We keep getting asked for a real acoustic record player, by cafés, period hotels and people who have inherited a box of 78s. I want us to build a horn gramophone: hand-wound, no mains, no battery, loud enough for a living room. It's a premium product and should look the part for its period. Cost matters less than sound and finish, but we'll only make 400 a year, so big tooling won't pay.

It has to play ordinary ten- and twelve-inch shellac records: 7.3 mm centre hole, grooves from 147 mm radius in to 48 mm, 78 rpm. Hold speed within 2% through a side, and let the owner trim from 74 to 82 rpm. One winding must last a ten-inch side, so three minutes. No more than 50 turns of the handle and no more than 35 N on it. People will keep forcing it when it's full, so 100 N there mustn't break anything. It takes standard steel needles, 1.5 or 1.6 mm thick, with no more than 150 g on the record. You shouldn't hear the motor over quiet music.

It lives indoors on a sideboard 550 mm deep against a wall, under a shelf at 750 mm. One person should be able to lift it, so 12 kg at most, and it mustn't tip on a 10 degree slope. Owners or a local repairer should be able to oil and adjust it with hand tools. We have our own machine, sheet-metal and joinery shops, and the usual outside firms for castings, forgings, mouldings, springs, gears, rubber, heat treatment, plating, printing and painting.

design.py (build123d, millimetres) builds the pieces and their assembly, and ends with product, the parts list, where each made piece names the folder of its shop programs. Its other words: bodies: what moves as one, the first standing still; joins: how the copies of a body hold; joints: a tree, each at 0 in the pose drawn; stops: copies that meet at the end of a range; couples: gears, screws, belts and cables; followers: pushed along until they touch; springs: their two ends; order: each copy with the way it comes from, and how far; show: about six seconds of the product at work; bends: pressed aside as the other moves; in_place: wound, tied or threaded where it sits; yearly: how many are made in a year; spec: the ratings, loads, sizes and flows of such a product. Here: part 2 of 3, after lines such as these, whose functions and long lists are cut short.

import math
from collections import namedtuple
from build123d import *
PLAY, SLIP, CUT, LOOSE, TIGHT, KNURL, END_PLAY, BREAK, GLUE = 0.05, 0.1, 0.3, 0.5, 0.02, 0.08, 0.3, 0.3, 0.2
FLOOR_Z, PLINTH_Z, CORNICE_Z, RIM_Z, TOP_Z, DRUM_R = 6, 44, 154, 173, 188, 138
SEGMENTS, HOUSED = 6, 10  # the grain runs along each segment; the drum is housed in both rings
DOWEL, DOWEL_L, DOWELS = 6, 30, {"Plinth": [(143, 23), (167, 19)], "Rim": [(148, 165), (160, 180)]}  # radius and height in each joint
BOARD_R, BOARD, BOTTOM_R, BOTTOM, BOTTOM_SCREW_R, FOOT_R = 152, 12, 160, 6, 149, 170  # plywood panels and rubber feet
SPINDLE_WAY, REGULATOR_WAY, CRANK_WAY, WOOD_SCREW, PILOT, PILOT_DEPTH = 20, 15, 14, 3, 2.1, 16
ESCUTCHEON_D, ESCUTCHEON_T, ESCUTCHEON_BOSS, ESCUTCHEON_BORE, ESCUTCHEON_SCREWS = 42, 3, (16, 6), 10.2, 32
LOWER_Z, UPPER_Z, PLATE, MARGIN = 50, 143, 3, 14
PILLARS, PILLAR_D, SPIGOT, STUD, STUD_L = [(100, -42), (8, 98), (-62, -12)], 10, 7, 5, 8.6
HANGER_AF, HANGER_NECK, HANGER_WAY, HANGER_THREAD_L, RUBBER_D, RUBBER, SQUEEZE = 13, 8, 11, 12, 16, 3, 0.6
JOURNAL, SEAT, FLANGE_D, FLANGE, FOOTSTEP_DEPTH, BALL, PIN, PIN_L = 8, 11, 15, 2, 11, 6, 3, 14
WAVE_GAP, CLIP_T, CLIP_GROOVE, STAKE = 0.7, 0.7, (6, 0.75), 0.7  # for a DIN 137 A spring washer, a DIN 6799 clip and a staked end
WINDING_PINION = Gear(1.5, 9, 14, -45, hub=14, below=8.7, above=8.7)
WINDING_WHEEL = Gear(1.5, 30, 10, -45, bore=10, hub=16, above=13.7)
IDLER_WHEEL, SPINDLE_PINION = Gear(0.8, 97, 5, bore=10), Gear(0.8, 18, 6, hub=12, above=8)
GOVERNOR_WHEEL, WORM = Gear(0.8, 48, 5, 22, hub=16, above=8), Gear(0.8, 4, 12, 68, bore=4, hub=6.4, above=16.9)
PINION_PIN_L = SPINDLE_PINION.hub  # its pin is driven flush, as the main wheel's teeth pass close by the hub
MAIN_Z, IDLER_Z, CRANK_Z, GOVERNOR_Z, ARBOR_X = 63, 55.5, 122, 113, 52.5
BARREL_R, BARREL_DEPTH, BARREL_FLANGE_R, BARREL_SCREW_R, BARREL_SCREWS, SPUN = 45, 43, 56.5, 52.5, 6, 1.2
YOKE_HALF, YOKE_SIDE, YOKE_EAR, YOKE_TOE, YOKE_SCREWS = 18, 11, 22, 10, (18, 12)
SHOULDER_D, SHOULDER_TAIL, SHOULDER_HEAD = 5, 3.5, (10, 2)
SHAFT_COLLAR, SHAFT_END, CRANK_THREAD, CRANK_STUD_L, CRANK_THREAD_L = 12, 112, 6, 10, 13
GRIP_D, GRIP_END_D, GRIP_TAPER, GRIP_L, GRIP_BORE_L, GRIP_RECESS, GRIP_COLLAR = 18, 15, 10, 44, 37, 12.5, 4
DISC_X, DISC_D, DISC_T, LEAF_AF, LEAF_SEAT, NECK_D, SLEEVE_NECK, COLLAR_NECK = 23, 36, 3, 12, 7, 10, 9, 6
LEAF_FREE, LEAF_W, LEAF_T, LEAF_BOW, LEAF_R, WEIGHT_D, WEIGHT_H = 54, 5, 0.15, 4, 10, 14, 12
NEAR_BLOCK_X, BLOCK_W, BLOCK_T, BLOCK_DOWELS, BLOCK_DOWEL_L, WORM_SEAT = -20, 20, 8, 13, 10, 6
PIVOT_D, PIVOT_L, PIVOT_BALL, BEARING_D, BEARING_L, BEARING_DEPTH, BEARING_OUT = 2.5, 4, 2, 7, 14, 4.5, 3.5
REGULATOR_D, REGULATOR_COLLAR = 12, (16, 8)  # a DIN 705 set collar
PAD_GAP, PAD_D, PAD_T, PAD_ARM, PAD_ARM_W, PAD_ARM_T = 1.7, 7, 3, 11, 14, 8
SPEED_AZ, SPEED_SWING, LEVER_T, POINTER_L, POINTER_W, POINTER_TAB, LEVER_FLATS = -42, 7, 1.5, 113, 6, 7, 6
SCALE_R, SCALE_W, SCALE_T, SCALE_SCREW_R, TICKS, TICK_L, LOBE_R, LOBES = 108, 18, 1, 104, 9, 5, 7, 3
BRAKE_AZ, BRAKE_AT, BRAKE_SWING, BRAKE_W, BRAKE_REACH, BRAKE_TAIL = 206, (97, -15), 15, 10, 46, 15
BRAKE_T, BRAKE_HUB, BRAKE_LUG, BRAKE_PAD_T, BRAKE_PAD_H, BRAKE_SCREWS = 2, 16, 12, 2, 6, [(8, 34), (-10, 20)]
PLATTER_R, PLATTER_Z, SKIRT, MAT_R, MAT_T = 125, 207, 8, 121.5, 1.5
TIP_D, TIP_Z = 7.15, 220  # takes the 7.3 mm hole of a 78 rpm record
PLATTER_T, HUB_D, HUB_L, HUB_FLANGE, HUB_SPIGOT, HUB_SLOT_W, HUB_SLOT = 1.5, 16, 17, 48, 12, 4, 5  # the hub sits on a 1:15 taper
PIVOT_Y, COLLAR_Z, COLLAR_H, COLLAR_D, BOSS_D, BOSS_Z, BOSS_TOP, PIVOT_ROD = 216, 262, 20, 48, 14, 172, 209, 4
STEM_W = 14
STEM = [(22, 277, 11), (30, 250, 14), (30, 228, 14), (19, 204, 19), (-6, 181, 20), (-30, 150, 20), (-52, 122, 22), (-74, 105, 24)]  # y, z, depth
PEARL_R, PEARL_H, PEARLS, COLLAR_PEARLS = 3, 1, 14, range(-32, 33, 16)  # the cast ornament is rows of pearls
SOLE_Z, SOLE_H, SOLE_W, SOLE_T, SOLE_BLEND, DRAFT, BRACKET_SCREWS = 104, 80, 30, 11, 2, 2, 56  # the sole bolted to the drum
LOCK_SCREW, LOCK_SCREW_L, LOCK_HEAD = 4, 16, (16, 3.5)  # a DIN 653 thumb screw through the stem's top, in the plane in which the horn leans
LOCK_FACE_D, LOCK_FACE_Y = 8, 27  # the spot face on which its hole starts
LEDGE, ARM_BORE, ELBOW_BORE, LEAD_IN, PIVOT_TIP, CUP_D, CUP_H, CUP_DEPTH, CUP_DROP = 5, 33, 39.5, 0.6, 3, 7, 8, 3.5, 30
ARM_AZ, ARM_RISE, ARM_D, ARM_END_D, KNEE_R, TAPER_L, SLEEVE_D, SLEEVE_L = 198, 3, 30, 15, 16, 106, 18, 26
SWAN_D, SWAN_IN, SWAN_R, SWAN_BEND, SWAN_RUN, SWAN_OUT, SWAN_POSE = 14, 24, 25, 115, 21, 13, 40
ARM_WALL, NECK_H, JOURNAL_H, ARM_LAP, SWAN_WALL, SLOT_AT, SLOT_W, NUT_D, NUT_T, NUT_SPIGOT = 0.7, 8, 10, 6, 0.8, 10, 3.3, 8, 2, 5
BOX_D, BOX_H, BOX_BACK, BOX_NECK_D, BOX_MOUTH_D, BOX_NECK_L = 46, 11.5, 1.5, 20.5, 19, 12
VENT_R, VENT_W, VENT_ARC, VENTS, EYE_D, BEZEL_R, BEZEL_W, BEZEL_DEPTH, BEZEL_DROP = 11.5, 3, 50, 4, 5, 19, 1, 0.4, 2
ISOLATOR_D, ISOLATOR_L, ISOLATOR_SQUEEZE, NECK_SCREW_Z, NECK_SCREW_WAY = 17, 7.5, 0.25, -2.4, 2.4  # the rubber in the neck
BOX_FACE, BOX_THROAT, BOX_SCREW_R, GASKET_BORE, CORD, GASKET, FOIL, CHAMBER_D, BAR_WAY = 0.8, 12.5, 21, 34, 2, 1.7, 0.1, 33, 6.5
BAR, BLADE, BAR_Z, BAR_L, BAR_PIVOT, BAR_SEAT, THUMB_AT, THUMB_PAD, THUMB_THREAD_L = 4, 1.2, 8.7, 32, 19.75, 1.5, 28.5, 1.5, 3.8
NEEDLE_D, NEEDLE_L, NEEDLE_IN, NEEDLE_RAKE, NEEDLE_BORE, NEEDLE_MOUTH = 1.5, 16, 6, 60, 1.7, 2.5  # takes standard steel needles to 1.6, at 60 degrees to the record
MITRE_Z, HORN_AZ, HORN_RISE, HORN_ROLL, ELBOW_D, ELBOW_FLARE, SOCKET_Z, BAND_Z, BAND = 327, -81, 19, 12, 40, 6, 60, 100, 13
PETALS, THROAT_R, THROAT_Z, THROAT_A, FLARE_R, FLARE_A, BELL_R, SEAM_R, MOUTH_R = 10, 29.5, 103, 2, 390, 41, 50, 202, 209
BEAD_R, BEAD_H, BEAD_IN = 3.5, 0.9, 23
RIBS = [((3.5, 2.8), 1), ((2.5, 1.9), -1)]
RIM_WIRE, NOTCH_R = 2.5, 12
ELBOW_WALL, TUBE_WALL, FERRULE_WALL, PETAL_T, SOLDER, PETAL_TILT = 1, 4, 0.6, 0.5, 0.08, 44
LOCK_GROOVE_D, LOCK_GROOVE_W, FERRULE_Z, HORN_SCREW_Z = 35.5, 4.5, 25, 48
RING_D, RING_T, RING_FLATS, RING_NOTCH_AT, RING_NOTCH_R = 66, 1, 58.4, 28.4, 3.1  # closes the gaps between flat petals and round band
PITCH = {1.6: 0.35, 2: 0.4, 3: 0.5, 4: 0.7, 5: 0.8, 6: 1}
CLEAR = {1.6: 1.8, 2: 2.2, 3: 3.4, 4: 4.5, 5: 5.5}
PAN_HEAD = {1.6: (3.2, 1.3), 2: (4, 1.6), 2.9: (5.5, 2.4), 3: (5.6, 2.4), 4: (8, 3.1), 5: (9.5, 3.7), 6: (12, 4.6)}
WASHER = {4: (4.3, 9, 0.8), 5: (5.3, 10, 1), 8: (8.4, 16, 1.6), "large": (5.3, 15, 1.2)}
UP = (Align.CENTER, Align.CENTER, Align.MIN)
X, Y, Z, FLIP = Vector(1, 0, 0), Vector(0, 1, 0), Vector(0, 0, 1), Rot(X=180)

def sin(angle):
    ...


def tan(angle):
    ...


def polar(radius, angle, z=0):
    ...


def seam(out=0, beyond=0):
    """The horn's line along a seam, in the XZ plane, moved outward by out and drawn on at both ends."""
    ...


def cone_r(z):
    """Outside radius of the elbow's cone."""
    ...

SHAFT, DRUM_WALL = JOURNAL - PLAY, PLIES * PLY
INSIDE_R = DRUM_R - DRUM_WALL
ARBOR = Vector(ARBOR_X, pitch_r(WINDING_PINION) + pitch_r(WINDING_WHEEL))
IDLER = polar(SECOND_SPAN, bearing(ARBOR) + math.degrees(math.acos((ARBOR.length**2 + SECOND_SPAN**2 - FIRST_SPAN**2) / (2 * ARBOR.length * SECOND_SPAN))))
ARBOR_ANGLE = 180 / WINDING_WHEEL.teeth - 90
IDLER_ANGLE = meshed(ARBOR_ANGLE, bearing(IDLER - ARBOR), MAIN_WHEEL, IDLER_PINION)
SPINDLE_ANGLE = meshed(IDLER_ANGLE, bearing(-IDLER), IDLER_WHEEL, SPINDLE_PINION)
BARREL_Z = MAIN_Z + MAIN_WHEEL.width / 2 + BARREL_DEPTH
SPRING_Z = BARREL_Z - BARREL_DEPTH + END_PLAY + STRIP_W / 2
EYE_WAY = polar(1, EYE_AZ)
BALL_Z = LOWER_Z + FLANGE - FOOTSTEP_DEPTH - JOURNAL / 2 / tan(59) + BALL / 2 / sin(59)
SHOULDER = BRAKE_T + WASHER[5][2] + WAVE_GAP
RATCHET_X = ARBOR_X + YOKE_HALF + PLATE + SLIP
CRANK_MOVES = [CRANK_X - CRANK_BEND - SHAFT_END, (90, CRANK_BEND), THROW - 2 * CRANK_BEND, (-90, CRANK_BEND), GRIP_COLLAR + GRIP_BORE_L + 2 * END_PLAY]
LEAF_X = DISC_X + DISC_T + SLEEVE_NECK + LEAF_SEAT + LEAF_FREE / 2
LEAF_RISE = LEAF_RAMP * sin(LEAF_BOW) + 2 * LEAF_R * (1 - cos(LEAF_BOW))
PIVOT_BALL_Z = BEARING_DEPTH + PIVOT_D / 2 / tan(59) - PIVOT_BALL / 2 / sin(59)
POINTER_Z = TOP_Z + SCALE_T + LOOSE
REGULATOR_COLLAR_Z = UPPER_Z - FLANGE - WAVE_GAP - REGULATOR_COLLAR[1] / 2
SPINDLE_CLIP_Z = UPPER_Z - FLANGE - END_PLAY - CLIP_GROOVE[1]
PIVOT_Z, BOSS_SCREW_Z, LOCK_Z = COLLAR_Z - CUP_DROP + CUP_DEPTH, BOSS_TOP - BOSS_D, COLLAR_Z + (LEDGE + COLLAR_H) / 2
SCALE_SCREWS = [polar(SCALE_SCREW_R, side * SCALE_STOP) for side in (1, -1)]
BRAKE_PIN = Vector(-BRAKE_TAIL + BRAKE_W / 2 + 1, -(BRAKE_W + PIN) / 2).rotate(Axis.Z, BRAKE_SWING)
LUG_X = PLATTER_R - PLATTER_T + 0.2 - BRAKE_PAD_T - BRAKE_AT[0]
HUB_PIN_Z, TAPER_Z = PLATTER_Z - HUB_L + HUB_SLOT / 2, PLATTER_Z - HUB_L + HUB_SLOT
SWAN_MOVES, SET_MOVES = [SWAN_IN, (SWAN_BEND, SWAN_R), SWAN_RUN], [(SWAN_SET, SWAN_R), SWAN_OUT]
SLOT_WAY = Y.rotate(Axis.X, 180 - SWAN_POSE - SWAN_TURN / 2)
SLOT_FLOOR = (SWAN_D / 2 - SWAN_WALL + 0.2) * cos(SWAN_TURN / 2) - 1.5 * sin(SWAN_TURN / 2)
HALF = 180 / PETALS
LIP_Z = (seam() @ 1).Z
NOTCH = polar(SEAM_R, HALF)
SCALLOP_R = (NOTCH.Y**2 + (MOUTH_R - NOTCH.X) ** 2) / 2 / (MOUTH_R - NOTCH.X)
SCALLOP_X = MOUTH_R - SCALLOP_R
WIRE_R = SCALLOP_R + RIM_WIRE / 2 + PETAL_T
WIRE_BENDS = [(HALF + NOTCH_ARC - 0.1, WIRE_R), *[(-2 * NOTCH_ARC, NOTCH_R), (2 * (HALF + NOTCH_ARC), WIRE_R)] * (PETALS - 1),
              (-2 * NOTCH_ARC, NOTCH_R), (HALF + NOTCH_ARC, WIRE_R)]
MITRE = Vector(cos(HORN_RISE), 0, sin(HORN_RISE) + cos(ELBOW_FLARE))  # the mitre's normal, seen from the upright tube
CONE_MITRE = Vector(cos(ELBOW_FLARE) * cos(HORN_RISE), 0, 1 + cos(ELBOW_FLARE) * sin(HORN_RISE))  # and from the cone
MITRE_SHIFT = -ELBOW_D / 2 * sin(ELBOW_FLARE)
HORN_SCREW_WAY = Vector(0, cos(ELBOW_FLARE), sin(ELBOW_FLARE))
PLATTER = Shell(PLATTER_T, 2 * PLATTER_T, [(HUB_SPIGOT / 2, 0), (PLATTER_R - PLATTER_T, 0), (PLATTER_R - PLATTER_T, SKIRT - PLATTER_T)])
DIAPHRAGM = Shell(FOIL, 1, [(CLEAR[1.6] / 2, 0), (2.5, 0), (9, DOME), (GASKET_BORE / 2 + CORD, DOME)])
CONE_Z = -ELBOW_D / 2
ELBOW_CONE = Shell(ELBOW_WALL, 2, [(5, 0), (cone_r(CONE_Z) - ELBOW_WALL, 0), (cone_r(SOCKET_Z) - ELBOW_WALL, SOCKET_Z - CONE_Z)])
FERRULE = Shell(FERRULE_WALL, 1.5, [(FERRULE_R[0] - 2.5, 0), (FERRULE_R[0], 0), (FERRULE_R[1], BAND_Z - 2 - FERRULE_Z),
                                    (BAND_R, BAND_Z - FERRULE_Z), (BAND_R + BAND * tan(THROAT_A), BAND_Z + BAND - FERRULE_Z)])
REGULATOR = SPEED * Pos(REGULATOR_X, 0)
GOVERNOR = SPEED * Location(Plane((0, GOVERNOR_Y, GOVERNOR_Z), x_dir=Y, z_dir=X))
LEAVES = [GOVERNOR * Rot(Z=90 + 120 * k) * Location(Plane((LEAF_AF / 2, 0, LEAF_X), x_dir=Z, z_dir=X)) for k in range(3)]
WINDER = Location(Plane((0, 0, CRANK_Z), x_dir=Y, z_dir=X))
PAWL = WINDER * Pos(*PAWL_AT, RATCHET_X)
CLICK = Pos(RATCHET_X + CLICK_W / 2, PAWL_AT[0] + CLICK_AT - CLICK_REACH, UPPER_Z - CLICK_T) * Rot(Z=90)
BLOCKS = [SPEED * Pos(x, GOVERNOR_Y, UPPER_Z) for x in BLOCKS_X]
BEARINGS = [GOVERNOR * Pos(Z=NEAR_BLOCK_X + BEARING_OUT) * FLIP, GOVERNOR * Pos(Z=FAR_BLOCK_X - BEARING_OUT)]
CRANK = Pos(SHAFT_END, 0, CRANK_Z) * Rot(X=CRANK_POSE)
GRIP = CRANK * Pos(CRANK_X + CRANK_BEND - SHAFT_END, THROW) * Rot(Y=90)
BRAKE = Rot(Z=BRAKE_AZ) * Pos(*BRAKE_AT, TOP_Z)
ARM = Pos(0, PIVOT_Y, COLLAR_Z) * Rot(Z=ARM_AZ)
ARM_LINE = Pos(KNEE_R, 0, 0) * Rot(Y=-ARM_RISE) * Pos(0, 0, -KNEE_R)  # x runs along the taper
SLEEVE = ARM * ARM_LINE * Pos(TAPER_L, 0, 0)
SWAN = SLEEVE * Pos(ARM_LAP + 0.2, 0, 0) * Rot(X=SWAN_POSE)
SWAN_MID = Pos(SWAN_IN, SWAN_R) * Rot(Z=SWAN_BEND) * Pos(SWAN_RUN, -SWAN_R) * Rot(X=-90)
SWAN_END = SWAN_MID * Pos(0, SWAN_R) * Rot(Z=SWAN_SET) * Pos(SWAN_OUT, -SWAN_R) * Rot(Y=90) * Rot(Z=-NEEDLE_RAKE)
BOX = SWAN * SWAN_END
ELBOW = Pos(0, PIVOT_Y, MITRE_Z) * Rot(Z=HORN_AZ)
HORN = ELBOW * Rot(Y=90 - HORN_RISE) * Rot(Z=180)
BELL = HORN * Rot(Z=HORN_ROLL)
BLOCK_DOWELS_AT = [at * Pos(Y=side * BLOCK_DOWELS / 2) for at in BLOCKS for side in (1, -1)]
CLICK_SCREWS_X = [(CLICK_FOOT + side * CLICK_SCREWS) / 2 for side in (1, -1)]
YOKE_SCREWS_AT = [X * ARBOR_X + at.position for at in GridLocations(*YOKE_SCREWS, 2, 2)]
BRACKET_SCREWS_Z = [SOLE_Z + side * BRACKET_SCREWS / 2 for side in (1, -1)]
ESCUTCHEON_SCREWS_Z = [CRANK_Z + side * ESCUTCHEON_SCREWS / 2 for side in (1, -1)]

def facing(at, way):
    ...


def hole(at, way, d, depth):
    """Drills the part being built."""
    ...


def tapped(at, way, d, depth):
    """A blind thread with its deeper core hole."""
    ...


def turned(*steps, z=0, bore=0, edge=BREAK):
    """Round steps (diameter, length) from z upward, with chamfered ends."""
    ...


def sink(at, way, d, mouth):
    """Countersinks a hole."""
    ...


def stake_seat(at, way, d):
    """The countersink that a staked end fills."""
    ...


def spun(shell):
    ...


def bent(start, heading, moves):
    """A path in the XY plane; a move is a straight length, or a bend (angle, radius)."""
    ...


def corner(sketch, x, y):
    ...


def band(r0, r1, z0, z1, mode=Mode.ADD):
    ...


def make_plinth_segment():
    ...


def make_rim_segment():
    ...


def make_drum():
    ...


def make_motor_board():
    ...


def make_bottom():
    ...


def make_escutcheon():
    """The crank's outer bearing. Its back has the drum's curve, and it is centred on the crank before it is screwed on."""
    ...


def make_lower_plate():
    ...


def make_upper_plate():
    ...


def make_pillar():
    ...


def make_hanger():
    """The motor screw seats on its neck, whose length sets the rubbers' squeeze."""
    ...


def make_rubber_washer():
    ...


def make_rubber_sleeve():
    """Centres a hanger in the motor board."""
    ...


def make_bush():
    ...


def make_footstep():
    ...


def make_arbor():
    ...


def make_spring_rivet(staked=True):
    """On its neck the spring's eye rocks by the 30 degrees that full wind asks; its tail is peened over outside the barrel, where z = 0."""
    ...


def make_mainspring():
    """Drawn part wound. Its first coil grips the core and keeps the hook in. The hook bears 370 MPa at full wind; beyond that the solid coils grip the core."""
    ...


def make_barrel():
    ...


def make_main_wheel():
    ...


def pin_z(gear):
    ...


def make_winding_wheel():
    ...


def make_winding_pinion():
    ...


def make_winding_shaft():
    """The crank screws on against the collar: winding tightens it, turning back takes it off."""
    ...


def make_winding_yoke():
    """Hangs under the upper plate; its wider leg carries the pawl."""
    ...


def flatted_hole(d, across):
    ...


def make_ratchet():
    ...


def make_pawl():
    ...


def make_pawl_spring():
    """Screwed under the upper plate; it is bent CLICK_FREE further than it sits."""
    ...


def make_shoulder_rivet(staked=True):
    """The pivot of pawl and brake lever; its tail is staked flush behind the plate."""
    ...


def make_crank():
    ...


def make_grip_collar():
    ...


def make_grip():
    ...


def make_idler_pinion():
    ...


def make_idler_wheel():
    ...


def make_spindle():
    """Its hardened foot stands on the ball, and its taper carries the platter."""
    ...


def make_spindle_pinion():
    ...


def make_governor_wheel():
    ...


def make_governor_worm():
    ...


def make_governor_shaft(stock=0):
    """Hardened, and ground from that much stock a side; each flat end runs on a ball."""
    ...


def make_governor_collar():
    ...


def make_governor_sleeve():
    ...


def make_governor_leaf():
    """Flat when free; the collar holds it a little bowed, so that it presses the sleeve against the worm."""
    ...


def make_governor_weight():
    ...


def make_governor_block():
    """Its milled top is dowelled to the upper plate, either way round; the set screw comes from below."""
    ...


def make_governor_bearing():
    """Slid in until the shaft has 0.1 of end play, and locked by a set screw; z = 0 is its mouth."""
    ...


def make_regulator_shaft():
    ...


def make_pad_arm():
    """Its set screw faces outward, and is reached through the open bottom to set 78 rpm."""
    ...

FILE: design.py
def make_felt_pad():
    return turned((PAD_D, PAD_T), edge=0)


def lug(reach, height, y, width, thick):
    """A strip's end, bent up so that its outer face stands at x = reach."""
    with BuildPart() as part:
        with BuildSketch(Plane.XZ.offset(-y)):
            with BuildLine():
                FilletPolyline((reach - 3 * thick, 0), (reach, 0), (reach, height), radius=2 * thick)
                offset(amount=thick, side=Side.LEFT)
            make_face()
        extrude(amount=width / 2, both=True)
    return part.part

def make_speed_lever():
    with BuildPart() as part:
        with BuildSketch():
            Circle(JOURNAL)
            Rectangle(POINTER_L - 2 * LEVER_T, POINTER_W, align=(Align.MIN, Align.CENTER))
            add(flatted_hole(JOURNAL, LEVER_FLATS), mode=Mode.SUBTRACT)
        extrude(amount=LEVER_T)
        add(lug(POINTER_L, POINTER_TAB, 0, POINTER_W, LEVER_T))
    return part.part


def make_speed_scale():
    """Its two screw heads stop the lever."""
    with BuildPart() as part:
        with BuildSketch():
            SlotArc(CenterArc((0, 0), SCALE_R, -SPEED_SWING, 2 * SPEED_SWING, mode=Mode.PRIVATE), SCALE_W)
            with PolarLocations(SCALE_R + TICK_L, LOBES, -SPEED_SWING, 2 * SPEED_SWING, endpoint=True):
                Circle(LOBE_R)
            with Locations(SCALE_SCREWS):
                Circle(LOBE_R)
                Circle(CLEAR[3] / 2, mode=Mode.SUBTRACT)
        extrude(amount=SCALE_T)
        with BuildSketch(Plane.XY.offset(SCALE_T)):
            with PolarLocations(SCALE_R + TICK_L, TICKS, -SPEED_SWING, 2 * SPEED_SWING, endpoint=True):
                Rectangle(TICK_L, 0.2)
        extrude(amount=-0.3, mode=Mode.SUBTRACT)
    return part.part


# ---- Brake and turntable

def make_brake_plate():
    with BuildPart() as part:
        with BuildSketch():
            with Locations((0, 14)):
                RectangleRounded(34, 56, 6)
        extrude(amount=PLATE)
        Hole(SHOULDER_TAIL / 2)
        stake_seat((0, 0, 0), Z, SHOULDER_TAIL)
        with Locations(BRAKE_PIN):
            Hole(PIN / 2)
        with Locations((0, 0, PLATE)), Locations(BRAKE_SCREWS):
            CounterSinkHole(CLEAR[WOOD_SCREW] / 2, WOOD_SCREW, counter_sink_angle=90)
    return part.part


def make_brake_lever():
    """The platter's pull turns it tighter."""
    y, root = -BRAKE_AT[1], LUG_X - 2 * BRAKE_T
    with BuildPart() as part:
        with BuildSketch():
            with Locations(((BRAKE_REACH - BRAKE_TAIL) / 2, 0)):
                SlotOverall(BRAKE_REACH + BRAKE_TAIL, BRAKE_W)
            Circle(BRAKE_HUB / 2)
            Polygon((-BRAKE_HUB / 2, 0), (root - 6, 0), (root - 6, y - BRAKE_W / 2), (root, y - BRAKE_W / 2), (root, y + BRAKE_W / 2), (root - 14, y + BRAKE_W / 2),
                    align=None)
            Circle((SHOULDER_D + CUT) / 2, mode=Mode.SUBTRACT)
        extrude(amount=BRAKE_T)
        add(lug(LUG_X, BRAKE_LUG, y, BRAKE_W, BRAKE_T))
    return part.part


def make_brake_pad():
    with BuildPart() as part:
        with BuildSketch():
            RectangleRounded(BRAKE_PAD_H, BRAKE_W, 1)
        extrude(amount=BRAKE_PAD_T)
    return part.part


def make_platter():
    with BuildPart() as part:
        add(spun(PLATTER))
        stake_seat((0, 0, -PLATTER_T), Z, HUB_SPIGOT)
    return part.part

def make_platter_hub(staked=True):
    """Its spigot is staked flush into the platter's countersink; z = 0 is the platter's top. The pin in its slot only drives."""
    spigot = HUB_SPIGOT - PLAY
    with BuildPart() as part:
        add(turned((HUB_D, HUB_L - PLATE - PLATTER_T), (HUB_FLANGE, PLATE), (spigot, PLATTER_T + (0 if staked else 0.3)), z=-HUB_L, edge=0))
        if staked:
            with Locations((0, 0, -STAKE)):
                Cone(spigot / 2, spigot / 2 + STAKE, STAKE, align=UP)
        Hole(TIP_D / 2)
        with Locations((0, 0, -HUB_L)):
            Cone((TIP_D + (SHAFT - TIP_D) * HUB_L / (PLATTER_Z - TAPER_Z)) / 2, TIP_D / 2, HUB_L, align=UP, mode=Mode.SUBTRACT)
            Box(HUB_FLANGE, HUB_SLOT_W, HUB_SLOT, align=UP, mode=Mode.SUBTRACT)
    return part.part


def make_mat():
    return turned((2 * MAT_R, MAT_T), bore=7.5, edge=0)


# ---- Bracket and arm

def bracket_casting():
    """Collar, stem, boss and sole; the pivot is the z axis, and the mould parts at x = 0."""
    line, r = Spline([(0, y, z) for y, z, _ in STEM]), COLLAR_D / 2
    with BuildPart() as part:
        for y, z, depth in STEM:
            with BuildSketch(Plane((0, y, z), x_dir=X, z_dir=line.tangent_at(Vector(0, y, z)))):
                Ellipse(STEM_W / 2, depth / 2)
        loft()
        with BuildSketch(Plane.YZ) as profile:
            Polygon((0, COLLAR_Z - 1), (r, COLLAR_Z + 0.5), (r, COLLAR_Z + COLLAR_H - 0.5), (0, COLLAR_Z + COLLAR_H + 1), align=None)
            fillet(profile.vertices().group_by(Axis.X)[-1], 1.5)
            with Locations((r + 1, COLLAR_Z + 4), (r + 1, COLLAR_Z + COLLAR_H - 4)):
                Circle(1.8, mode=Mode.SUBTRACT)
            band(0, BOSS_D / 2, BOSS_Z, BOSS_TOP)
            fillet([corner(profile, BOSS_D / 2, z) for z in (BOSS_Z, BOSS_TOP)], BOSS_D / 2 - PIVOT_ROD / 2)
        revolve(axis=Axis.Z)
        with BuildSketch(Plane.YZ):
            with Locations((DRUM_R - PIVOT_Y + SOLE_T / 2 - 2, SOLE_Z)):
                RectangleRounded(SOLE_T + 4, SOLE_H, 4)
        extrude(amount=SOLE_W / 2, both=True, taper=DRAFT)
        fillet(part.edges().filter_by(GeomType.BSPLINE).filter_by_position(Axis.Y, -PIVOT_Y, DRUM_R - PIVOT_Y + SOLE_T + 0.1), SOLE_BLEND)
        pearls = [line @ ((k + 2) / (PEARLS + 4)) + X * (STEM_W / 2 + PEARL_H - PEARL_R) for k in range(PEARLS)]
        pearls += [polar(r + PEARL_H - PEARL_R, angle, COLLAR_Z + COLLAR_H / 2) for angle in COLLAR_PEARLS]
        with Locations([(side * at.X, at.Y, at.Z) for at in pearls for side in (1, -1)]):
            Sphere(PEARL_R)
    return part.part


def make_bracket():
    casting = bracket_casting()
    with BuildPart() as part:
        add(casting)
        hole((0, -PIVOT_Y, 0), Z, 2 * DRUM_R, CORNICE_Z)
        hole((0, 0, COLLAR_Z - 1), Z, ARM_BORE, COLLAR_H)
        hole((0, 0, COLLAR_Z + LEDGE), Z, ELBOW_BORE, COLLAR_H)
        sink((0, 0, COLLAR_Z + COLLAR_H), -Z, ELBOW_BORE, ELBOW_BORE + 2 * LEAD_IN)
        hole((0, 0, BOSS_TOP), -Z, PIVOT_ROD + SLIP, BOSS_TOP - BOSS_Z + 10)
        hole((0, 0, BOSS_SCREW_Z), X, 3, BOSS_D)
        hole((0, LOCK_FACE_Y, LOCK_Z), Y, LOCK_FACE_D, STEM_W)
        hole((0, 0, LOCK_Z), Y, LOCK_SCREW, COLLAR_D)
        for z in BRACKET_SCREWS_Z:
            hole((0, DRUM_R - PIVOT_Y - 2, z), Y, 5, SOLE_T + 2)
    return part.part


def make_pivot_pin():
    """Hardened; z = 0 is its tip."""
    length = PIVOT_Z - BOSS_Z - 3
    return turned((PIVOT_ROD, length - CUP_DEPTH - 1), (PIVOT_TIP - SLIP, CUP_DEPTH + 1), z=-length)


def make_pivot_cup():
    with BuildPart() as part:
        add(turned((CUP_D, CUP_H)))
        hole((0, 0, 0), Z, PIVOT_TIP, CUP_DEPTH)
    return part.part


def arm_half(side):
    taper = [(0, ARM_D / 2), (TAPER_L, ARM_END_D / 2), (TAPER_L + ARM_LAP, ARM_END_D / 2)]
    with BuildPart() as part:
        with BuildSketch() as neck:
            Circle(ARM_D / 2)
            Circle(ARM_D / 2 - ARM_WALL, mode=Mode.SUBTRACT)
            split(bisect_by=Plane.XZ, keep=Keep.TOP if side > 0 else Keep.BOTTOM)
        extrude(amount=NECK_H)
        revolve(neck.sketch, Axis((KNEE_R, 0, 0), -Y), 90 + ARM_RISE)
        with BuildSketch(Plane(ARM_LINE * Rot(X=90))) as wall:
            Polygon(*[(x, r - ARM_WALL) for x, r in taper], *taper[::-1], align=None)
        revolve(wall.sketch, Axis((0, 0, 0), X * side).located(ARM_LINE), 180)
        hole((0, 0, -CUP_DROP), Z, CUP_D + SLIP, CUP_H + 2)
    return part.part


def make_left_arm_shell():
    return arm_half(1)


def make_right_arm_shell():
    return arm_half(-1)


def make_arm_journal():
    """Brazed over the shells' neck; it runs in the bracket and, greased, seals in the elbow."""
    with BuildPart() as part:
        add(turned((ARM_BORE - SLIP, JOURNAL_H), bore=ARM_D - 2 * ARM_WALL))
        hole((0, 0, 0), Z, ARM_D + SLIP, NECK_H)
    return part.part


def make_arm_sleeve():
    with BuildPart() as part:
        add(turned((SLEEVE_D, SLEEVE_L), bore=SWAN_D + SLIP))
        hole((0, 0, 0), Z, ARM_END_D + SLIP, ARM_LAP)
        hole((0, 0, ARM_LAP + 0.2 + SLOT_AT), X, NUT_SPIGOT + SLIP, SLEEVE_D)
    return part.part


def tube_nut(wall):
    """Brazed into a thin wall, to give an M3 screw its thread."""
    return turned((NUT_SPIGOT, wall - PLAY), (NUT_D, NUT_T), z=PLAY - wall, bore=3, edge=0)


def make_sleeve_nut():
    return tube_nut((SLEEVE_D - SWAN_D - SLIP) / 2)


def make_swan_neck():
    """The sleeve's screw runs in the slot, whose ends stop it turned up and turned down."""
    with BuildPart() as part:
        with BuildSketch(Plane.YZ):
            Circle(SWAN_D / 2)
            Circle(SWAN_D / 2 - SWAN_WALL, mode=Mode.SUBTRACT)
        sweep(path=bent((0, 0), X, SWAN_MOVES) + SWAN_MID * bent((0, 0), X, SET_MOVES))
        with Locations(Plane(X * SLOT_AT + SLOT_WAY * SLOT_FLOOR, x_dir=X, z_dir=SLOT_WAY)):
            Box(SLOT_W, SWAN_D + 2, SWAN_D, align=UP, mode=Mode.SUBTRACT)
        with Locations(SWAN_END):  # the neck screw's tip stands clear in here, and keeps the soundbox on at its rake
            hole((0, 0, NECK_SCREW_Z), -Y, NECK_SCREW_WAY, SWAN_D)
    return part.part


# ---- Soundbox: z runs from the swan neck's end to the face, the needle points along x

def make_soundbox_shell():
    top = BOX_BACK + BOX_H
    with BuildPart() as part:
        add(turned((BOX_D, BOX_H - BEZEL_DROP - BEZEL_W), (BOX_D - 2 * BEZEL_DEPTH, BEZEL_W), (BOX_D, BEZEL_DROP), z=BOX_BACK, edge=0))
        fillet(part.edges().sort_by(Axis.Z)[-1], 1.5)
        hole((0, 0, BOX_BACK), Z, GASKET_BORE + 2 * CORD + 0.4, 2 * GASKET + FOIL)
        hole((0, 0, BOX_BACK), Z, CHAMBER_D, BOX_H - BOX_FACE)
        with BuildSketch(Plane.XY.offset(top)):
            Circle(EYE_D / 2)
            with PolarLocations(0, VENTS, 180 / VENTS):
                SlotArc(CenterArc((0, 0), VENT_R, -VENT_ARC / 2, VENT_ARC, mode=Mode.PRIVATE), VENT_W)
        extrude(amount=-BOX_FACE, mode=Mode.SUBTRACT)
        with BuildSketch(Plane.XY.offset(top)):
            Circle(BEZEL_R + BEZEL_W / 2)
            Circle(BEZEL_R - BEZEL_W / 2, mode=Mode.SUBTRACT)
        extrude(amount=-BEZEL_DEPTH, mode=Mode.SUBTRACT)
        hole((BOX_D / 2, 0, BAR_Z), -X, BAR_WAY, 8)
        hole((BAR_PIVOT, -BOX_D / 2, BAR_Z), Y, 3, BOX_D)
        for k in range(3):
            tapped(polar(BOX_SCREW_R, 60 + 120 * k, BOX_BACK), Z, 2, 5.5)
    return part.part


def make_soundbox_back():
    """Only the isolator touches the swan neck."""
    with BuildPart() as part:
        add(turned((BOX_NECK_D, BOX_NECK_L - ISOLATOR_L), (BOX_D, BOX_BACK), z=ISOLATOR_L - BOX_NECK_L, edge=0))
        with Locations((0, 0, -BOX_NECK_L)):
            Cone(BOX_MOUTH_D / 2, BOX_NECK_D / 2, ISOLATOR_L, align=UP)
        Hole(BOX_THROAT / 2)
        hole((0, 0, -BOX_NECK_L), Z, ISOLATOR_D, ISOLATOR_L)
        hole((0, 0, LOOSE), -Z, SWAN_D + 2 * LOOSE, BOX_NECK_L)
        hole((0, 0, NECK_SCREW_Z), -Y, 2, BOX_NECK_D)
        with PolarLocations(BOX_SCREW_R, 3, 60):
            Hole(CLEAR[2] / 2)
    return part.part


def make_isolator():
    """Drawn free; squeezed by a seventh between neck and tube, it grips and seals."""
    return turned((ISOLATOR_D + ISOLATOR_SQUEEZE, ISOLATOR_L), bore=SWAN_D - ISOLATOR_SQUEEZE, edge=0)


def make_diaphragm():
    return spun(DIAPHRAGM)


def stylus_outline():
    hub = CHAMBER_D / 2 - 1
    with BuildSketch() as outline:
        Circle(BAR / 2)
        Rectangle(hub, BLADE, align=(Align.MIN, Align.CENTER))
        band(hub, BAR_L, -BAR / 2, BAR / 2)
        fillet([corner(outline, x, side * BLADE / 2) for x in (BAR / 2, hub) for side in (1, -1)], 1.2)
    return outline.sketch


def make_stylus_bar():
    with BuildPart() as part:
        extrude(stylus_outline(), BAR / 2, both=True)
        with Locations((THUMB_AT, 0, BAR / 2)):
            Box(2 * (BAR_L - THUMB_AT), BAR, THUMB_PAD, align=UP)
        Hole(1.6 / 2)
        hole((BAR_PIVOT, BAR / 2, 0), -Y, BAR_SEAT, BAR)
        hole((BAR_L, 0, 0), -X, NEEDLE_BORE, NEEDLE_IN)
        sink((BAR_L, 0, 0), -X, NEEDLE_BORE, NEEDLE_MOUTH)
        hole((THUMB_AT, 0, -BAR / 2), Z, 2, BAR + THUMB_PAD)
    return part.part


def make_thumb_screw():
    """z = 0 is its tip; the head is knurled."""
    return turned((2, THUMB_THREAD_L), (1.4, 1.8), (6, 2.5))


# ---- Elbow and horn

def make_elbow_tube():
    """The lock screw runs in its groove when eased, and clamps it when tight."""
    land, foot = (ELBOW_BORE - PLAY, LOCK_Z - LOCK_GROOVE_W / 2 - COLLAR_Z - LEDGE), COLLAR_Z + LEDGE - MITRE_Z
    with BuildPart() as part:
        add(turned(land, (LOCK_GROOVE_D, LOCK_GROOVE_W), land, (ELBOW_D, MITRE_Z - LOCK_Z + ELBOW_D), z=foot, edge=LEAD_IN))
        Hole(ELBOW_D / 2 - TUBE_WALL)
        hole((0, 0, foot), Z, ARM_BORE + 2 * SLIP, JOURNAL_H - LEDGE + END_PLAY)
        split(bisect_by=Plane(Z * MITRE_SHIFT / MITRE.Z, z_dir=MITRE), keep=Keep.BOTTOM)
    return part.part


def make_elbow_cone():
    with BuildPart() as part:
        with Locations((0, 0, CONE_Z)):
            add(spun(ELBOW_CONE))
        split(bisect_by=Plane(Z * MITRE_SHIFT / CONE_MITRE.Z, z_dir=CONE_MITRE))
        hole(Vector(0, -cone_r(HORN_SCREW_Z), HORN_SCREW_Z) - HORN_SCREW_WAY, HORN_SCREW_WAY, NUT_SPIGOT + SLIP, 4)
    return part.part


def make_elbow_nut():
    return tube_nut(ELBOW_WALL + PLAY)


def make_ferrule():
    """Its taper seats in the elbow and carries the horn; the horn screw's tip enters its hole and keeps it there."""
    with BuildPart() as part:
        add(spun(FERRULE))
        # The hole is spotted through the elbow's nut with the taper seated; here a jig places it
        hole((0, -cone_r(HORN_SCREW_Z), HORN_SCREW_Z - FERRULE_Z), HORN_SCREW_WAY, 3 + SLIP, 4)
    return part.part


def make_throat_ring():
    with BuildPart() as part:
        with BuildSketch():
            Circle(RING_D / 2)
            RegularPolygon(RING_FLATS / 2, PETALS, major_radius=False, rotation=HALF, mode=Mode.SUBTRACT)
            with PolarLocations(RING_NOTCH_AT, PETALS, HALF):
                Circle(RING_NOTCH_R, mode=Mode.SUBTRACT)
        extrude(amount=RING_T)
    return part.part


def rib_line(rib, side, out, beyond=0):
    """A line along the seam on that side, drawn in as far as the petals stand at the rib's feet."""
    return Rot(Z=side * HALF) * Pos(X=-rib[1] * tan(HALF)) * seam(out, beyond)


def petal_form(out):
    """All that lies outside the petal's face (out = 0) or back (out = PETAL_T), in the press's frame."""
    line = seam(out, 1)
    section = Wire([*line.edges(), *Polyline(line @ 1, ((line @ 1).X, 0, (line @ 0).Z), line @ 0).edges()])
    ribs = [(rib_line(rib, side, PETAL_T / 2 + side * (math.sqrt(rib[0] ** 2 - rib[1] ** 2) - PETAL_T / 2 - SOLDER), 0.9),
             rib[0] + PETAL_T / 2 + side * (PETAL_T / 2 - out), side) for rib, side in RIBS]
    reach = math.degrees(math.asin(SCALLOP_X * sin(HALF) / (SCALLOP_R - BEAD_IN))) + HALF - 3.6
    bead = Pos(SCALLOP_X, 0, LIP_Z + BEAD_H - BEAD_R) * CenterArc((0, 0), SCALLOP_R - BEAD_IN, -reach, 2 * reach)
    with BuildPart() as part:
        add(Solid.make_loft([Rot(Z=k * HALF) * section for k in (-3, -1, 1, 3)], ruled=True))
        for path, radius, side in ribs:
            with BuildSketch(Plane(path @ 0, x_dir=(path % 0).cross(polar(-side, side * HALF + 90)), z_dir=path % 0)):
                Circle(radius)
            sweep(path=path, mode=Mode.ADD if side > 0 else Mode.SUBTRACT)
        with BuildSketch(Plane(bead @ 0, x_dir=-Z, z_dir=bead % 0)):
            Circle(BEAD_R - out)
        sweep(path=bead)
        with Locations(bead @ 0, bead @ 1):
            Sphere(BEAD_R - out + 0.05)
    return Rot(Y=PETAL_TILT) * part.part


def petal_outline():
    """The trim line, seen along the stroke of the press."""
    def flat(points):
        return [Vector(p.X, p.Y) for p in (Vector(p).rotate(Axis.Y, PETAL_TILT) for p in points)]

    feet = [Pos(polar(side * rib[1], side * HALF + 90)) * rib_line(rib, side, PETAL_T / 2 - side * (PETAL_T / 2 + SOLDER)) for rib, side in RIBS]
    reach = math.degrees(math.asin((NOTCH.Y - 2) / SCALLOP_R))
    with BuildSketch() as outline:
        with BuildLine():
            scallop = Spline(flat(X * SCALLOP_X + polar(SCALLOP_R, reach * k / 4, LIP_Z) for k in range(4, -5, -1)))
            for end, foot in enumerate(feet):
                flare, bell, lip = foot.edges().sort_by(Axis.X)
                for edge in flare, bell:
                    Spline(flat(edge @ (k / 8) for k in range(9)))
                Polyline(*flat([lip @ 0, lip @ (0.9 if end else 0.97)]), scallop @ end)
            Line(flat(foot @ 0 for foot in feet))
        make_face()
    return outline.sketch


def make_petal():
    """One edge is ribbed inward and the other outward; it lies as in the press."""
    face, back, outline = petal_form(0), petal_form(PETAL_T), petal_outline()
    with BuildPart() as part:
        add(face)
        add(back, mode=Mode.SUBTRACT)
        extrude(outline, 400, both=True, mode=Mode.INTERSECT)
    return part.part


def make_rim_wire():
    with BuildPart() as part:
        with BuildSketch(Plane((SCALLOP_X + WIRE_R, 0), x_dir=X, z_dir=Y)):
            Circle(RIM_WIRE / 2)
        sweep(path=bent((SCALLOP_X + WIRE_R, 0), Y, WIRE_BENDS))
    return part.part


# ---- Bought parts

def recess(z, d):
    with Locations((0, 0, z)), PolarLocations(0, 2, 0, 180):
        Box(d, d / 5, d / 2, mode=Mode.SUBTRACT)


def screw(d, length):
    across, high = PAN_HEAD[d]
    with BuildPart() as part:
        add(turned((d, length), (across, high), z=-length, edge=0))
        fillet(part.edges().sort_by(Axis.Z)[-1], high / 2)
        recess(high, d)
    return part.part


def wood_screw(length, d=WOOD_SCREW):
    with BuildPart() as part:
        with BuildSketch(Plane.XZ):
            Polygon((0, 0), (0, -length), (d / 2, 1.2 * d - length), (d / 2, -d / 2), (d, 0), align=None)
        revolve(axis=Axis.Z)
        recess(0, d)
    return part.part


def set_screw(d, length, point=0.3):
    with BuildPart() as part:
        add(turned((d, length), z=-length, edge=0))
        chamfer(part.edges().sort_by(Axis.Z)[0], point)
        with BuildSketch():
            RegularPolygon(d / 4, 6, major_radius=False)
        extrude(amount=-d / 3, mode=Mode.SUBTRACT)
    return part.part


def washer(d, thick=None):
    bore, outside, usual = WASHER[d]
    return turned((outside, thick or usual), bore=bore, edge=0)


def lock_nut():
    return extrude(RegularPolygon(4, 6, major_radius=False) - Circle(STUD / 2), 4.7) + turned((7, 1.5), z=4.7, bore=STUD, edge=0)


def spring_pin(length):
    """As it lies in its drilled hole; free, it is 0.4 larger."""
    return turned((PIN + TIGHT, length), bore=0.6 * PIN, edge=0.2)


def e_clip():
    return extrude(Circle(6) - Circle(CLIP_GROOVE[0] / 2) - Pos(0, 4) * Rectangle(5.2, 8), CLIP_T)


def set_collar():
    """z = 0 is its middle, where the set screw stands on +x."""
    with BuildPart() as part:
        add(turned(REGULATOR_COLLAR, z=-REGULATOR_COLLAR[1] / 2, bore=JOURNAL))
        hole((0, 0, 0), X, 4, REGULATOR_COLLAR[0])
    return part.part

def needle():
    """z = 0 is its blunt end."""
    return Cylinder(NEEDLE_D / 2, NEEDLE_L - 5, align=UP) + Pos(Z=NEEDLE_L - 5) * Cone(NEEDLE_D / 2, 0.08, 5, align=UP)


def across(place, z, length=PIN_L):
    """Where a cross pin lies."""
    return place * facing((-length / 2, 0, z), X)


def on_shaft(way, shaft, length):
    """Where a screw lies whose tip bears on a shaft."""
    return facing(way * (shaft / 2 + length), way)


if __name__ == "__main__":
    ring = [Rot(Z=(k + 0.5) * 360 / SEGMENTS) for k in range(SEGMENTS)]
    posts, plate_top = [Pos(at) for at in PILLARS], Pos(Z=UPPER_Z + PLATE)
    arbor, idler, spindle = Pos(ARBOR) * Rot(Z=ARBOR_ANGLE), Pos(IDLER) * Rot(Z=IDLER_ANGLE), Rot(Z=SPINDLE_ANGLE)
    bushes = [*[at * Pos(Z=LOWER_Z) * FLIP for at in (arbor, idler)], *[at * Pos(Z=UPPER_Z) for at in (arbor, idler, spindle, REGULATOR)],
              *[facing((ARBOR_X + side * YOKE_HALF, 0, CRANK_Z), X * side) for side in (1, -1)]]
    joints = {name: [Rot(Z=k * 360 / SEGMENTS) * facing((r, -DOWEL_L / 2, z), Y) for k in range(SEGMENTS) for r, z in DOWELS[name]] for name in DOWELS}
    pins = [across(arbor, CRANK_Z + pin_z(WINDING_WHEEL)), across(WINDER, ARBOR_X + pin_z(WINDING_PINION)), across(spindle, HUB_PIN_Z)]
    barrel = arbor * Pos(Z=BARREL_Z) * FLIP
    governor_wheel = Pos(Z=GOVERNOR_Z) * Rot(Z=SPEED_AZ - 90 + 180 / GOVERNOR_WHEEL.teeth)
    collar, pad_arm = GOVERNOR * Pos(Z=LEAF_X + LEAF_FREE / 2), REGULATOR * Pos(Z=GOVERNOR_Z)
    leaf_screws = [at * on for on in (*[Pos(side * (LEAF_FREE + LEAF_SEAT) / 2, 0, LEAF_T) for side in (1, -1)], Pos(Z=LEAF_RISE) * FLIP) for at in LEAVES]
    under_plate, over_board = [at * Pos(Z=LOWER_Z - PLATE) * FLIP for at in posts], [at * Pos(Z=TOP_Z + RUBBER - SQUEEZE) for at in posts]
    inside_drum, large = [facing((0, INSIDE_R - 0.2, z), -Y) for z in BRACKET_SCREWS_Z], Pos(Z=WASHER["large"][2])
    plate_screws = [*[WINDER * Pos(0, z - CRANK_Z, DRUM_R + ESCUTCHEON_T) for z in ESCUTCHEON_SCREWS_Z], *[BRAKE * Pos(*at, PLATE) for at in BRAKE_SCREWS]]
    pivot, sleeve, bar, foil = Pos(Y=PIVOT_Y), SLEEVE * Rot(X=-90) * Rot(Y=90), BOX * Pos(Z=BAR_Z), BOX * Pos(Z=BAR_Z - BAR / 2 - FOIL) * FLIP
    plinth, rim, pillar, hanger, rubber = make_plinth_segment(), make_rim_segment(), make_pillar(), make_hanger(), make_rubber_washer()
    bush, block, leaf, weight = make_bush(), make_governor_block(), make_governor_leaf(), make_governor_weight()
    sleeve_nut = sleeve * facing((SLEEVE_D / 2, 0, ARM_LAP + 0.2 + SLOT_AT), X)
    elbow_nut = HORN * facing((0, -cone_r(HORN_SCREW_Z), HORN_SCREW_Z), -HORN_SCREW_WAY)
    shoulder_rivet, petal, rubber_sleeve, governor_bearing = make_shoulder_rivet(), make_petal(), make_rubber_sleeve(), make_governor_bearing()
    dowel, block_dowel, regulator_collar = turned((DOWEL, DOWEL_L), edge=1), turned((PIN, BLOCK_DOWEL_L)), REGULATOR * Pos(Z=REGULATOR_COLLAR_Z)

    assembly = Compound(children=[
        *[at * plinth for at in ring],  # Plinth segment
        *[at * dowel for at in joints["Plinth"]],  # Plinth dowel
        Pos() * make_drum(),  # Drum-1
        *[at * rim for at in ring],  # Rim segment
        *[at * dowel for at in joints["Rim"]],  # Rim dowel
        Pos(Z=TOP_Z - BOARD) * make_motor_board(),  # Motor board-1
        ring[0] * Pos(Z=FLOOR_Z + BOTTOM) * FLIP * make_bottom(),  # Bottom-1
        *[at * Pos(BOTTOM_SCREW_R, 0, FLOOR_Z) * FLIP * wood_screw(20) for at in ring],  # Bottom screw
        *[at * Pos(FOOT_R, 0, FLOOR_Z) * Cone(6.7, 8, FLOOR_Z, align=(Align.CENTER, Align.CENTER, Align.MAX)) for at in ring],  # Foot
        WINDER * Pos(Z=DRUM_R) * make_escutcheon(),  # Escutcheon-1
        *[at * wood_screw(12) for at in plate_screws],  # Plate screw
        Pos(Z=LOWER_Z - PLATE) * make_lower_plate(),  # Lower plate-1
        Pos(Z=UPPER_Z) * make_upper_plate(),  # Upper plate-1
        *[at * Pos(Z=LOWER_Z) * pillar for at in posts],  # Pillar
        *[at * plate_top * hanger for at in posts],  # Hanger
        *[at * Pos(Z=z) * rubber for z in (TOP_Z - BOARD - RUBBER + SQUEEZE, TOP_Z) for at in posts],  # Rubber washer
        *[at * Pos(Z=TOP_Z - BOARD) * rubber_sleeve for at in posts],  # Rubber sleeve
        *[at * washer(5) for at in [*under_plate, BRAKE * Pos(Z=PLATE + BRAKE_T)]],  # Washer
        *[at * Pos(Z=WASHER[5][2]) * lock_nut() for at in under_plate],  # Nut
        *[at * washer("large") for at in over_board + inside_drum],  # Large washer
        *[at * large * screw(5, 10) for at in over_board],  # Motor screw
        *[at * bush for at in bushes],  # Bush
        Pos(Z=LOWER_Z) * FLIP * make_footstep(),  # Footstep-1
        Pos(Z=BALL_Z) * Sphere(BALL / 2),  # Ball-1
        *[at * spring_pin(PIN_L) for at in pins],  # Cross pin
        arbor * make_arbor(),  # Arbor-1
        arbor * Pos(Z=SPRING_Z) * make_mainspring(),  # Mainspring-1
        barrel * make_barrel(),  # Barrel-1
        arbor * facing(EYE_WAY * (BARREL_R + SPUN) + Z * SPRING_Z, -EYE_WAY) * make_spring_rivet(),  # Spring rivet-1
        arbor * Pos(Z=MAIN_Z) * make_main_wheel(),  # Main wheel-1
        *[barrel * at * Pos(Z=BARREL_DEPTH - SPUN) * FLIP * screw(3, 5) for at in PolarLocations(BARREL_SCREW_R, BARREL_SCREWS)],  # Barrel screw
        arbor * Pos(Z=CRANK_Z) * make_winding_wheel(),  # Winding wheel-1
        Pos(ARBOR_X, 0, UPPER_Z) * make_winding_yoke(),  # Winding yoke-1
        *[Pos(at) * plate_top * screw(3, 6) for at in YOKE_SCREWS_AT],  # Yoke screw
        WINDER * make_winding_shaft(),  # Winding shaft-1
        WINDER * Pos(Z=ARBOR_X) * make_winding_pinion(),  # Winding pinion-1
        WINDER * Pos(Z=RATCHET_X) * make_ratchet(),  # Ratchet-1
        PAWL * make_pawl(),  # Pawl-1
        CLICK * make_pawl_spring(),  # Pawl spring-1
        *[CLICK * Pos(X=x) * FLIP * screw(2, 3) for x in CLICK_SCREWS_X],  # Pawl spring screw
        *[at * shoulder_rivet for at in (PAWL * Pos(Z=-SLIP), BRAKE * Pos(Z=PLATE))],  # Shoulder rivet
        CRANK * make_crank(),  # Crank-1
        GRIP * make_grip_collar(),  # Grip collar-1
        GRIP * Pos(Z=GRIP_COLLAR + END_PLAY) * make_grip(),  # Grip-1
        GRIP * Pos(Z=CRANK_MOVES[-1]) * screw(CRANK_THREAD, 10),  # Grip screw-1
        idler * make_idler_pinion(),  # Idler pinion-1
        idler * Pos(Z=IDLER_Z) * make_idler_wheel(),  # Idler wheel-1
        spindle * make_spindle(),  # Spindle-1
        spindle * Pos(Z=IDLER_Z) * make_spindle_pinion(),  # Spindle pinion-1
        across(spindle, IDLER_Z + pin_z(SPINDLE_PINION), PINION_PIN_L) * spring_pin(PINION_PIN_L),  # Pinion pin-1
        Pos(Z=SPINDLE_CLIP_Z) * e_clip(),  # Clip-1
        governor_wheel * make_governor_wheel(),  # Governor wheel-1
        governor_wheel * Pos(Z=pin_z(GOVERNOR_WHEEL)) * on_shaft(X, SHAFT, 4) * set_screw(4, 4),  # Wheel set screw-1
        GOVERNOR * make_governor_shaft(),  # Governor shaft-1
        GOVERNOR * make_governor_worm(),  # Governor worm-1
        GOVERNOR * Pos(Z=DISC_X) * make_governor_sleeve(),  # Governor sleeve-1
        collar * make_governor_collar(),  # Governor collar-1
        collar * Pos(Z=-COLLAR_NECK / 2) * on_shaft(-Y, WORM.bore - PLAY, 4) * set_screw(3, 4),  # Collar set screw-1
        *[at * leaf for at in LEAVES],  # Governor leaf
        *[at * Pos(Z=LEAF_RISE + LEAF_T) * weight for at in LEAVES],  # Governor weight
        *[at * screw(2, 3) for at in leaf_screws],  # Leaf screw
        *[at * block for at in BLOCKS],  # Governor block
        *[at * Pos(Z=PLATE - BLOCK_DOWEL_L) * block_dowel for at in BLOCK_DOWELS_AT],  # Block dowel
        *[at * Pos(Z=PLATE) * screw(4, 10) for at in BLOCKS],  # Block screw
        *[at * governor_bearing for at in BEARINGS],  # Governor bearing
        *[at * Pos(Z=PIVOT_BALL_Z) * Sphere(PIVOT_BALL / 2) for at in BEARINGS],  # Governor ball
        *[at * Pos(Z=GOVERNOR_Z - UPPER_Z) * on_shaft(-Z, BEARING_D - PLAY, 6) * set_screw(3, 6) for at in BLOCKS],  # Bearing set screw
        REGULATOR * make_regulator_shaft(),  # Regulator shaft-1
        regulator_collar * set_collar(),  # Regulator collar-1
        regulator_collar * on_shaft(X, SHAFT, 4) * set_screw(4, 4),  # Regulator set screw-1
        REGULATOR * Pos(Z=UPPER_Z - FLANGE - 0.6) * washer(8, 0.5),  # Regulator wave washer-1
        pad_arm * make_pad_arm(),  # Pad arm-1
        pad_arm * on_shaft(X, SHAFT, 4) * set_screw(3, 4),  # Pad arm set screw-1
        pad_arm * facing((-PAD_ARM_W / 2, -PAD_ARM), -X) * make_felt_pad(),  # Felt pad-1
        REGULATOR * Pos(Z=POINTER_Z) * make_speed_lever(),  # Speed lever-1
        REGULATOR * Pos(Z=POINTER_Z + LEVER_T) * washer(4),  # Lever washer-1
        REGULATOR * Pos(Z=POINTER_Z + LEVER_T + WASHER[4][2]) * screw(4, 8),  # Lever screw-1
        REGULATOR * Pos(Z=TOP_Z) * make_speed_scale(),  # Speed scale-1
        *[REGULATOR * Pos(at + Z * (TOP_Z + SCALE_T)) * screw(2.9, 9.5) for at in SCALE_SCREWS],  # Scale screw
        BRAKE * make_brake_plate(),  # Brake plate-1
        BRAKE * Pos(BRAKE_PIN) * spring_pin(2 * PLATE),  # Brake stop pin-1
        BRAKE * Pos(Z=PLATE) * make_brake_lever(),  # Brake lever-1
        BRAKE * Pos(Z=PLATE + SHOULDER - 0.6) * washer(5, 0.5),  # Brake wave washer-1
        BRAKE * Pos(LUG_X, -BRAKE_AT[1], PLATE + BRAKE_LUG - BRAKE_PAD_H / 2) * Rot(Y=90) * make_brake_pad(),  # Brake pad-1
        Pos(Z=PLATTER_Z - PLATTER_T) * FLIP * make_platter(),  # Platter-1
        spindle * Pos(Z=PLATTER_Z) * make_platter_hub(),  # Platter hub-1
        Pos(Z=PLATTER_Z) * make_mat(),  # Mat-1
        pivot * make_bracket(),  # Bracket-1
        *[at * large * screw(5, 20) for at in inside_drum],  # Bracket screw
        pivot * Pos(Z=PIVOT_Z) * make_pivot_pin(),  # Pivot pin-1
        pivot * Pos(Z=BOSS_SCREW_Z) * on_shaft(X, PIVOT_ROD, 5) * set_screw(3, 5),  # Pivot set screw-1
        ARM * make_left_arm_shell(),  # Left arm shell-1
        ARM * make_right_arm_shell(),  # Right arm shell-1
        ARM * make_arm_journal(),  # Arm journal-1
        ARM * Pos(Z=-CUP_DROP) * make_pivot_cup(),  # Pivot cup-1
        sleeve * make_arm_sleeve(),  # Arm sleeve-1
        sleeve_nut * make_sleeve_nut(),  # Sleeve nut-1
        sleeve_nut * Pos(Z=NUT_T) * screw(3, 5),  # Sleeve screw-1
        SWAN * make_swan_neck(),  # Swan neck-1
        BOX * make_soundbox_back(),  # Soundbox back-1

        BOX * Pos(Z=-BOX_NECK_L) * make_isolator(),  # Isolator-1
        BOX * facing((0, -BOX_NECK_D / 2, NECK_SCREW_Z), -Y) * screw(2, 4),  # Neck screw-1
        BOX * make_soundbox_shell(),  # Soundbox shell-1
        *[BOX * at * FLIP * screw(2, 6) for at in PolarLocations(BOX_SCREW_R, 3, 60)],  # Soundbox screw
        *[BOX * Pos(Z=BOX_BACK + GASKET / 2 + k * (GASKET + FOIL)) * Torus((GASKET_BORE + CORD) / 2, CORD / 2) for k in (0, 1)],  # Gasket
        foil * make_diaphragm(),  # Diaphragm-1
        foil * screw(1.6, 3),  # Diaphragm screw-1
        bar * make_stylus_bar(),  # Stylus bar-1
        *[bar * Pos(BAR_PIVOT, 0) * on_shaft(Y * side, BAR - BAR_SEAT + 0.4, 8) * set_screw(3, 8, 1.3) for side in (1, -1)],  # Stylus pivot
        bar * facing((BAR_L - NEEDLE_IN, 0), X) * needle(),  # Needle-1
        bar * Pos(THUMB_AT, 0, NEEDLE_D / 2) * make_thumb_screw(),  # Thumb screw-1
        ELBOW * make_elbow_tube(),  # Elbow tube-1
        pivot * Pos(Z=LOCK_Z) * on_shaft(Y, LOCK_GROOVE_D, LOCK_SCREW_L) * turned((LOCK_SCREW, LOCK_SCREW_L), LOCK_HEAD, z=-LOCK_SCREW_L),  # Lock screw-1
        HORN * make_elbow_cone(),  # Elbow cone-1
        HORN * Pos(Z=FERRULE_Z) * make_ferrule(),  # Ferrule-1
        elbow_nut * make_elbow_nut(),  # Elbow nut-1
        elbow_nut * Pos(Z=NUT_T) * screw(3, 4),  # Horn screw-1
        BELL * Pos(Z=BAND_Z + BAND) * make_throat_ring(),  # Throat ring-1
        *[BELL * at * Rot(Y=-PETAL_TILT) * petal for at in PolarLocations(0, PETALS)],  # Petal
        BELL * Pos(Z=LIP_Z - PETAL_T) * make_rim_wire(),  # Rim wire-1
    ])


def made(material, finish, *names, **more):
    return {name: {"folder": name.lower().replace(" ", "_"), "material": material, "finish": finish, **more} for name in names}


def thread(male, d, start, end):
    return {"threads": [{"male": male, "d": d, "pitch": PITCH[d], "from": list(start), "to": list(end)}]}


def each(name, last, first=1):
    return [f"{name}-{k}" for k in range(first, last + 1)]


def one(*names):
    return [name if "-" in name or "@" in name else name + "-1" for name in names]


def point(frame, *at):
    return list((frame * Pos(*at)).position)


def way(frame, direction):
    return list((frame * Pos(direction)).position - frame.position)


def put(names, *moves):
    """The moves lead from its place outward."""
    step = {"put": one(names) if isinstance(names, str) else one(*names)}
    return {**step, "path": [list(move) for move in moves]} if moves else step


def group(name, *steps):
    return {"group": name, "steps": list(steps)}


def hinge(name, on, frame, axis, **more):
    return {"name": name, "type": "hinge", "on": on, "moves": name, "at": point(frame), "axis": way(frame, axis), **more}


def mesh(follows, drive, follower, driver, *names):
    return {"follows": follows, "drive": drive, "ratio": driver.teeth / follower.teeth, "between": one(*names)}


def dowels(ring, joint):
    return each(f"{ring} dowel", 2 * joint + 2, 2 * joint + 1)


def glue_up(ring):
    """Two half rings, whose ends are trued before they are pushed together."""
    def half(first):
        return [put(f"{ring} segment-{first + 1}"), *[put(names, polar(40, k * 360 / SEGMENTS + 90)) for k in (first + 1, first + 2)
                                                      for names in (dowels(ring, k), f"{ring} segment-{k + 1}")]]

    return [*half(0), put(dowels(ring, 0) + dowels(ring, 3), -Y * 40), group(f"half {ring}", *half(3)), put(f"@half {ring}", -Y * 40)]


def half_bell(first):
    return [put(f"Petal-{first}"), *[put(f"Petal-{k + 1}", way(BELL, polar(300, (2 * k - 1) * HALF + 90))) for k in range(first, first + 4)]]


ARBOR_FRAME, SPINDLE_FRAME = Pos(ARBOR) * Rot(Z=ARBOR_ANGLE), Rot(Z=SPINDLE_ANGLE)

product = {
    "name": "Horn gramophone",
    "yearly": 400,
    "pieces": {
        **made("mahogany", "rosewood", "Plinth segment", "Rim segment"),
        **made("plywood", "rosewood", "Drum", "Motor board", "Bottom"),
        **made("beech", "black paint", "Grip"),
        **made("mild steel S235", "zinc steel", "Lower plate", "Upper plate", "Brake plate"),
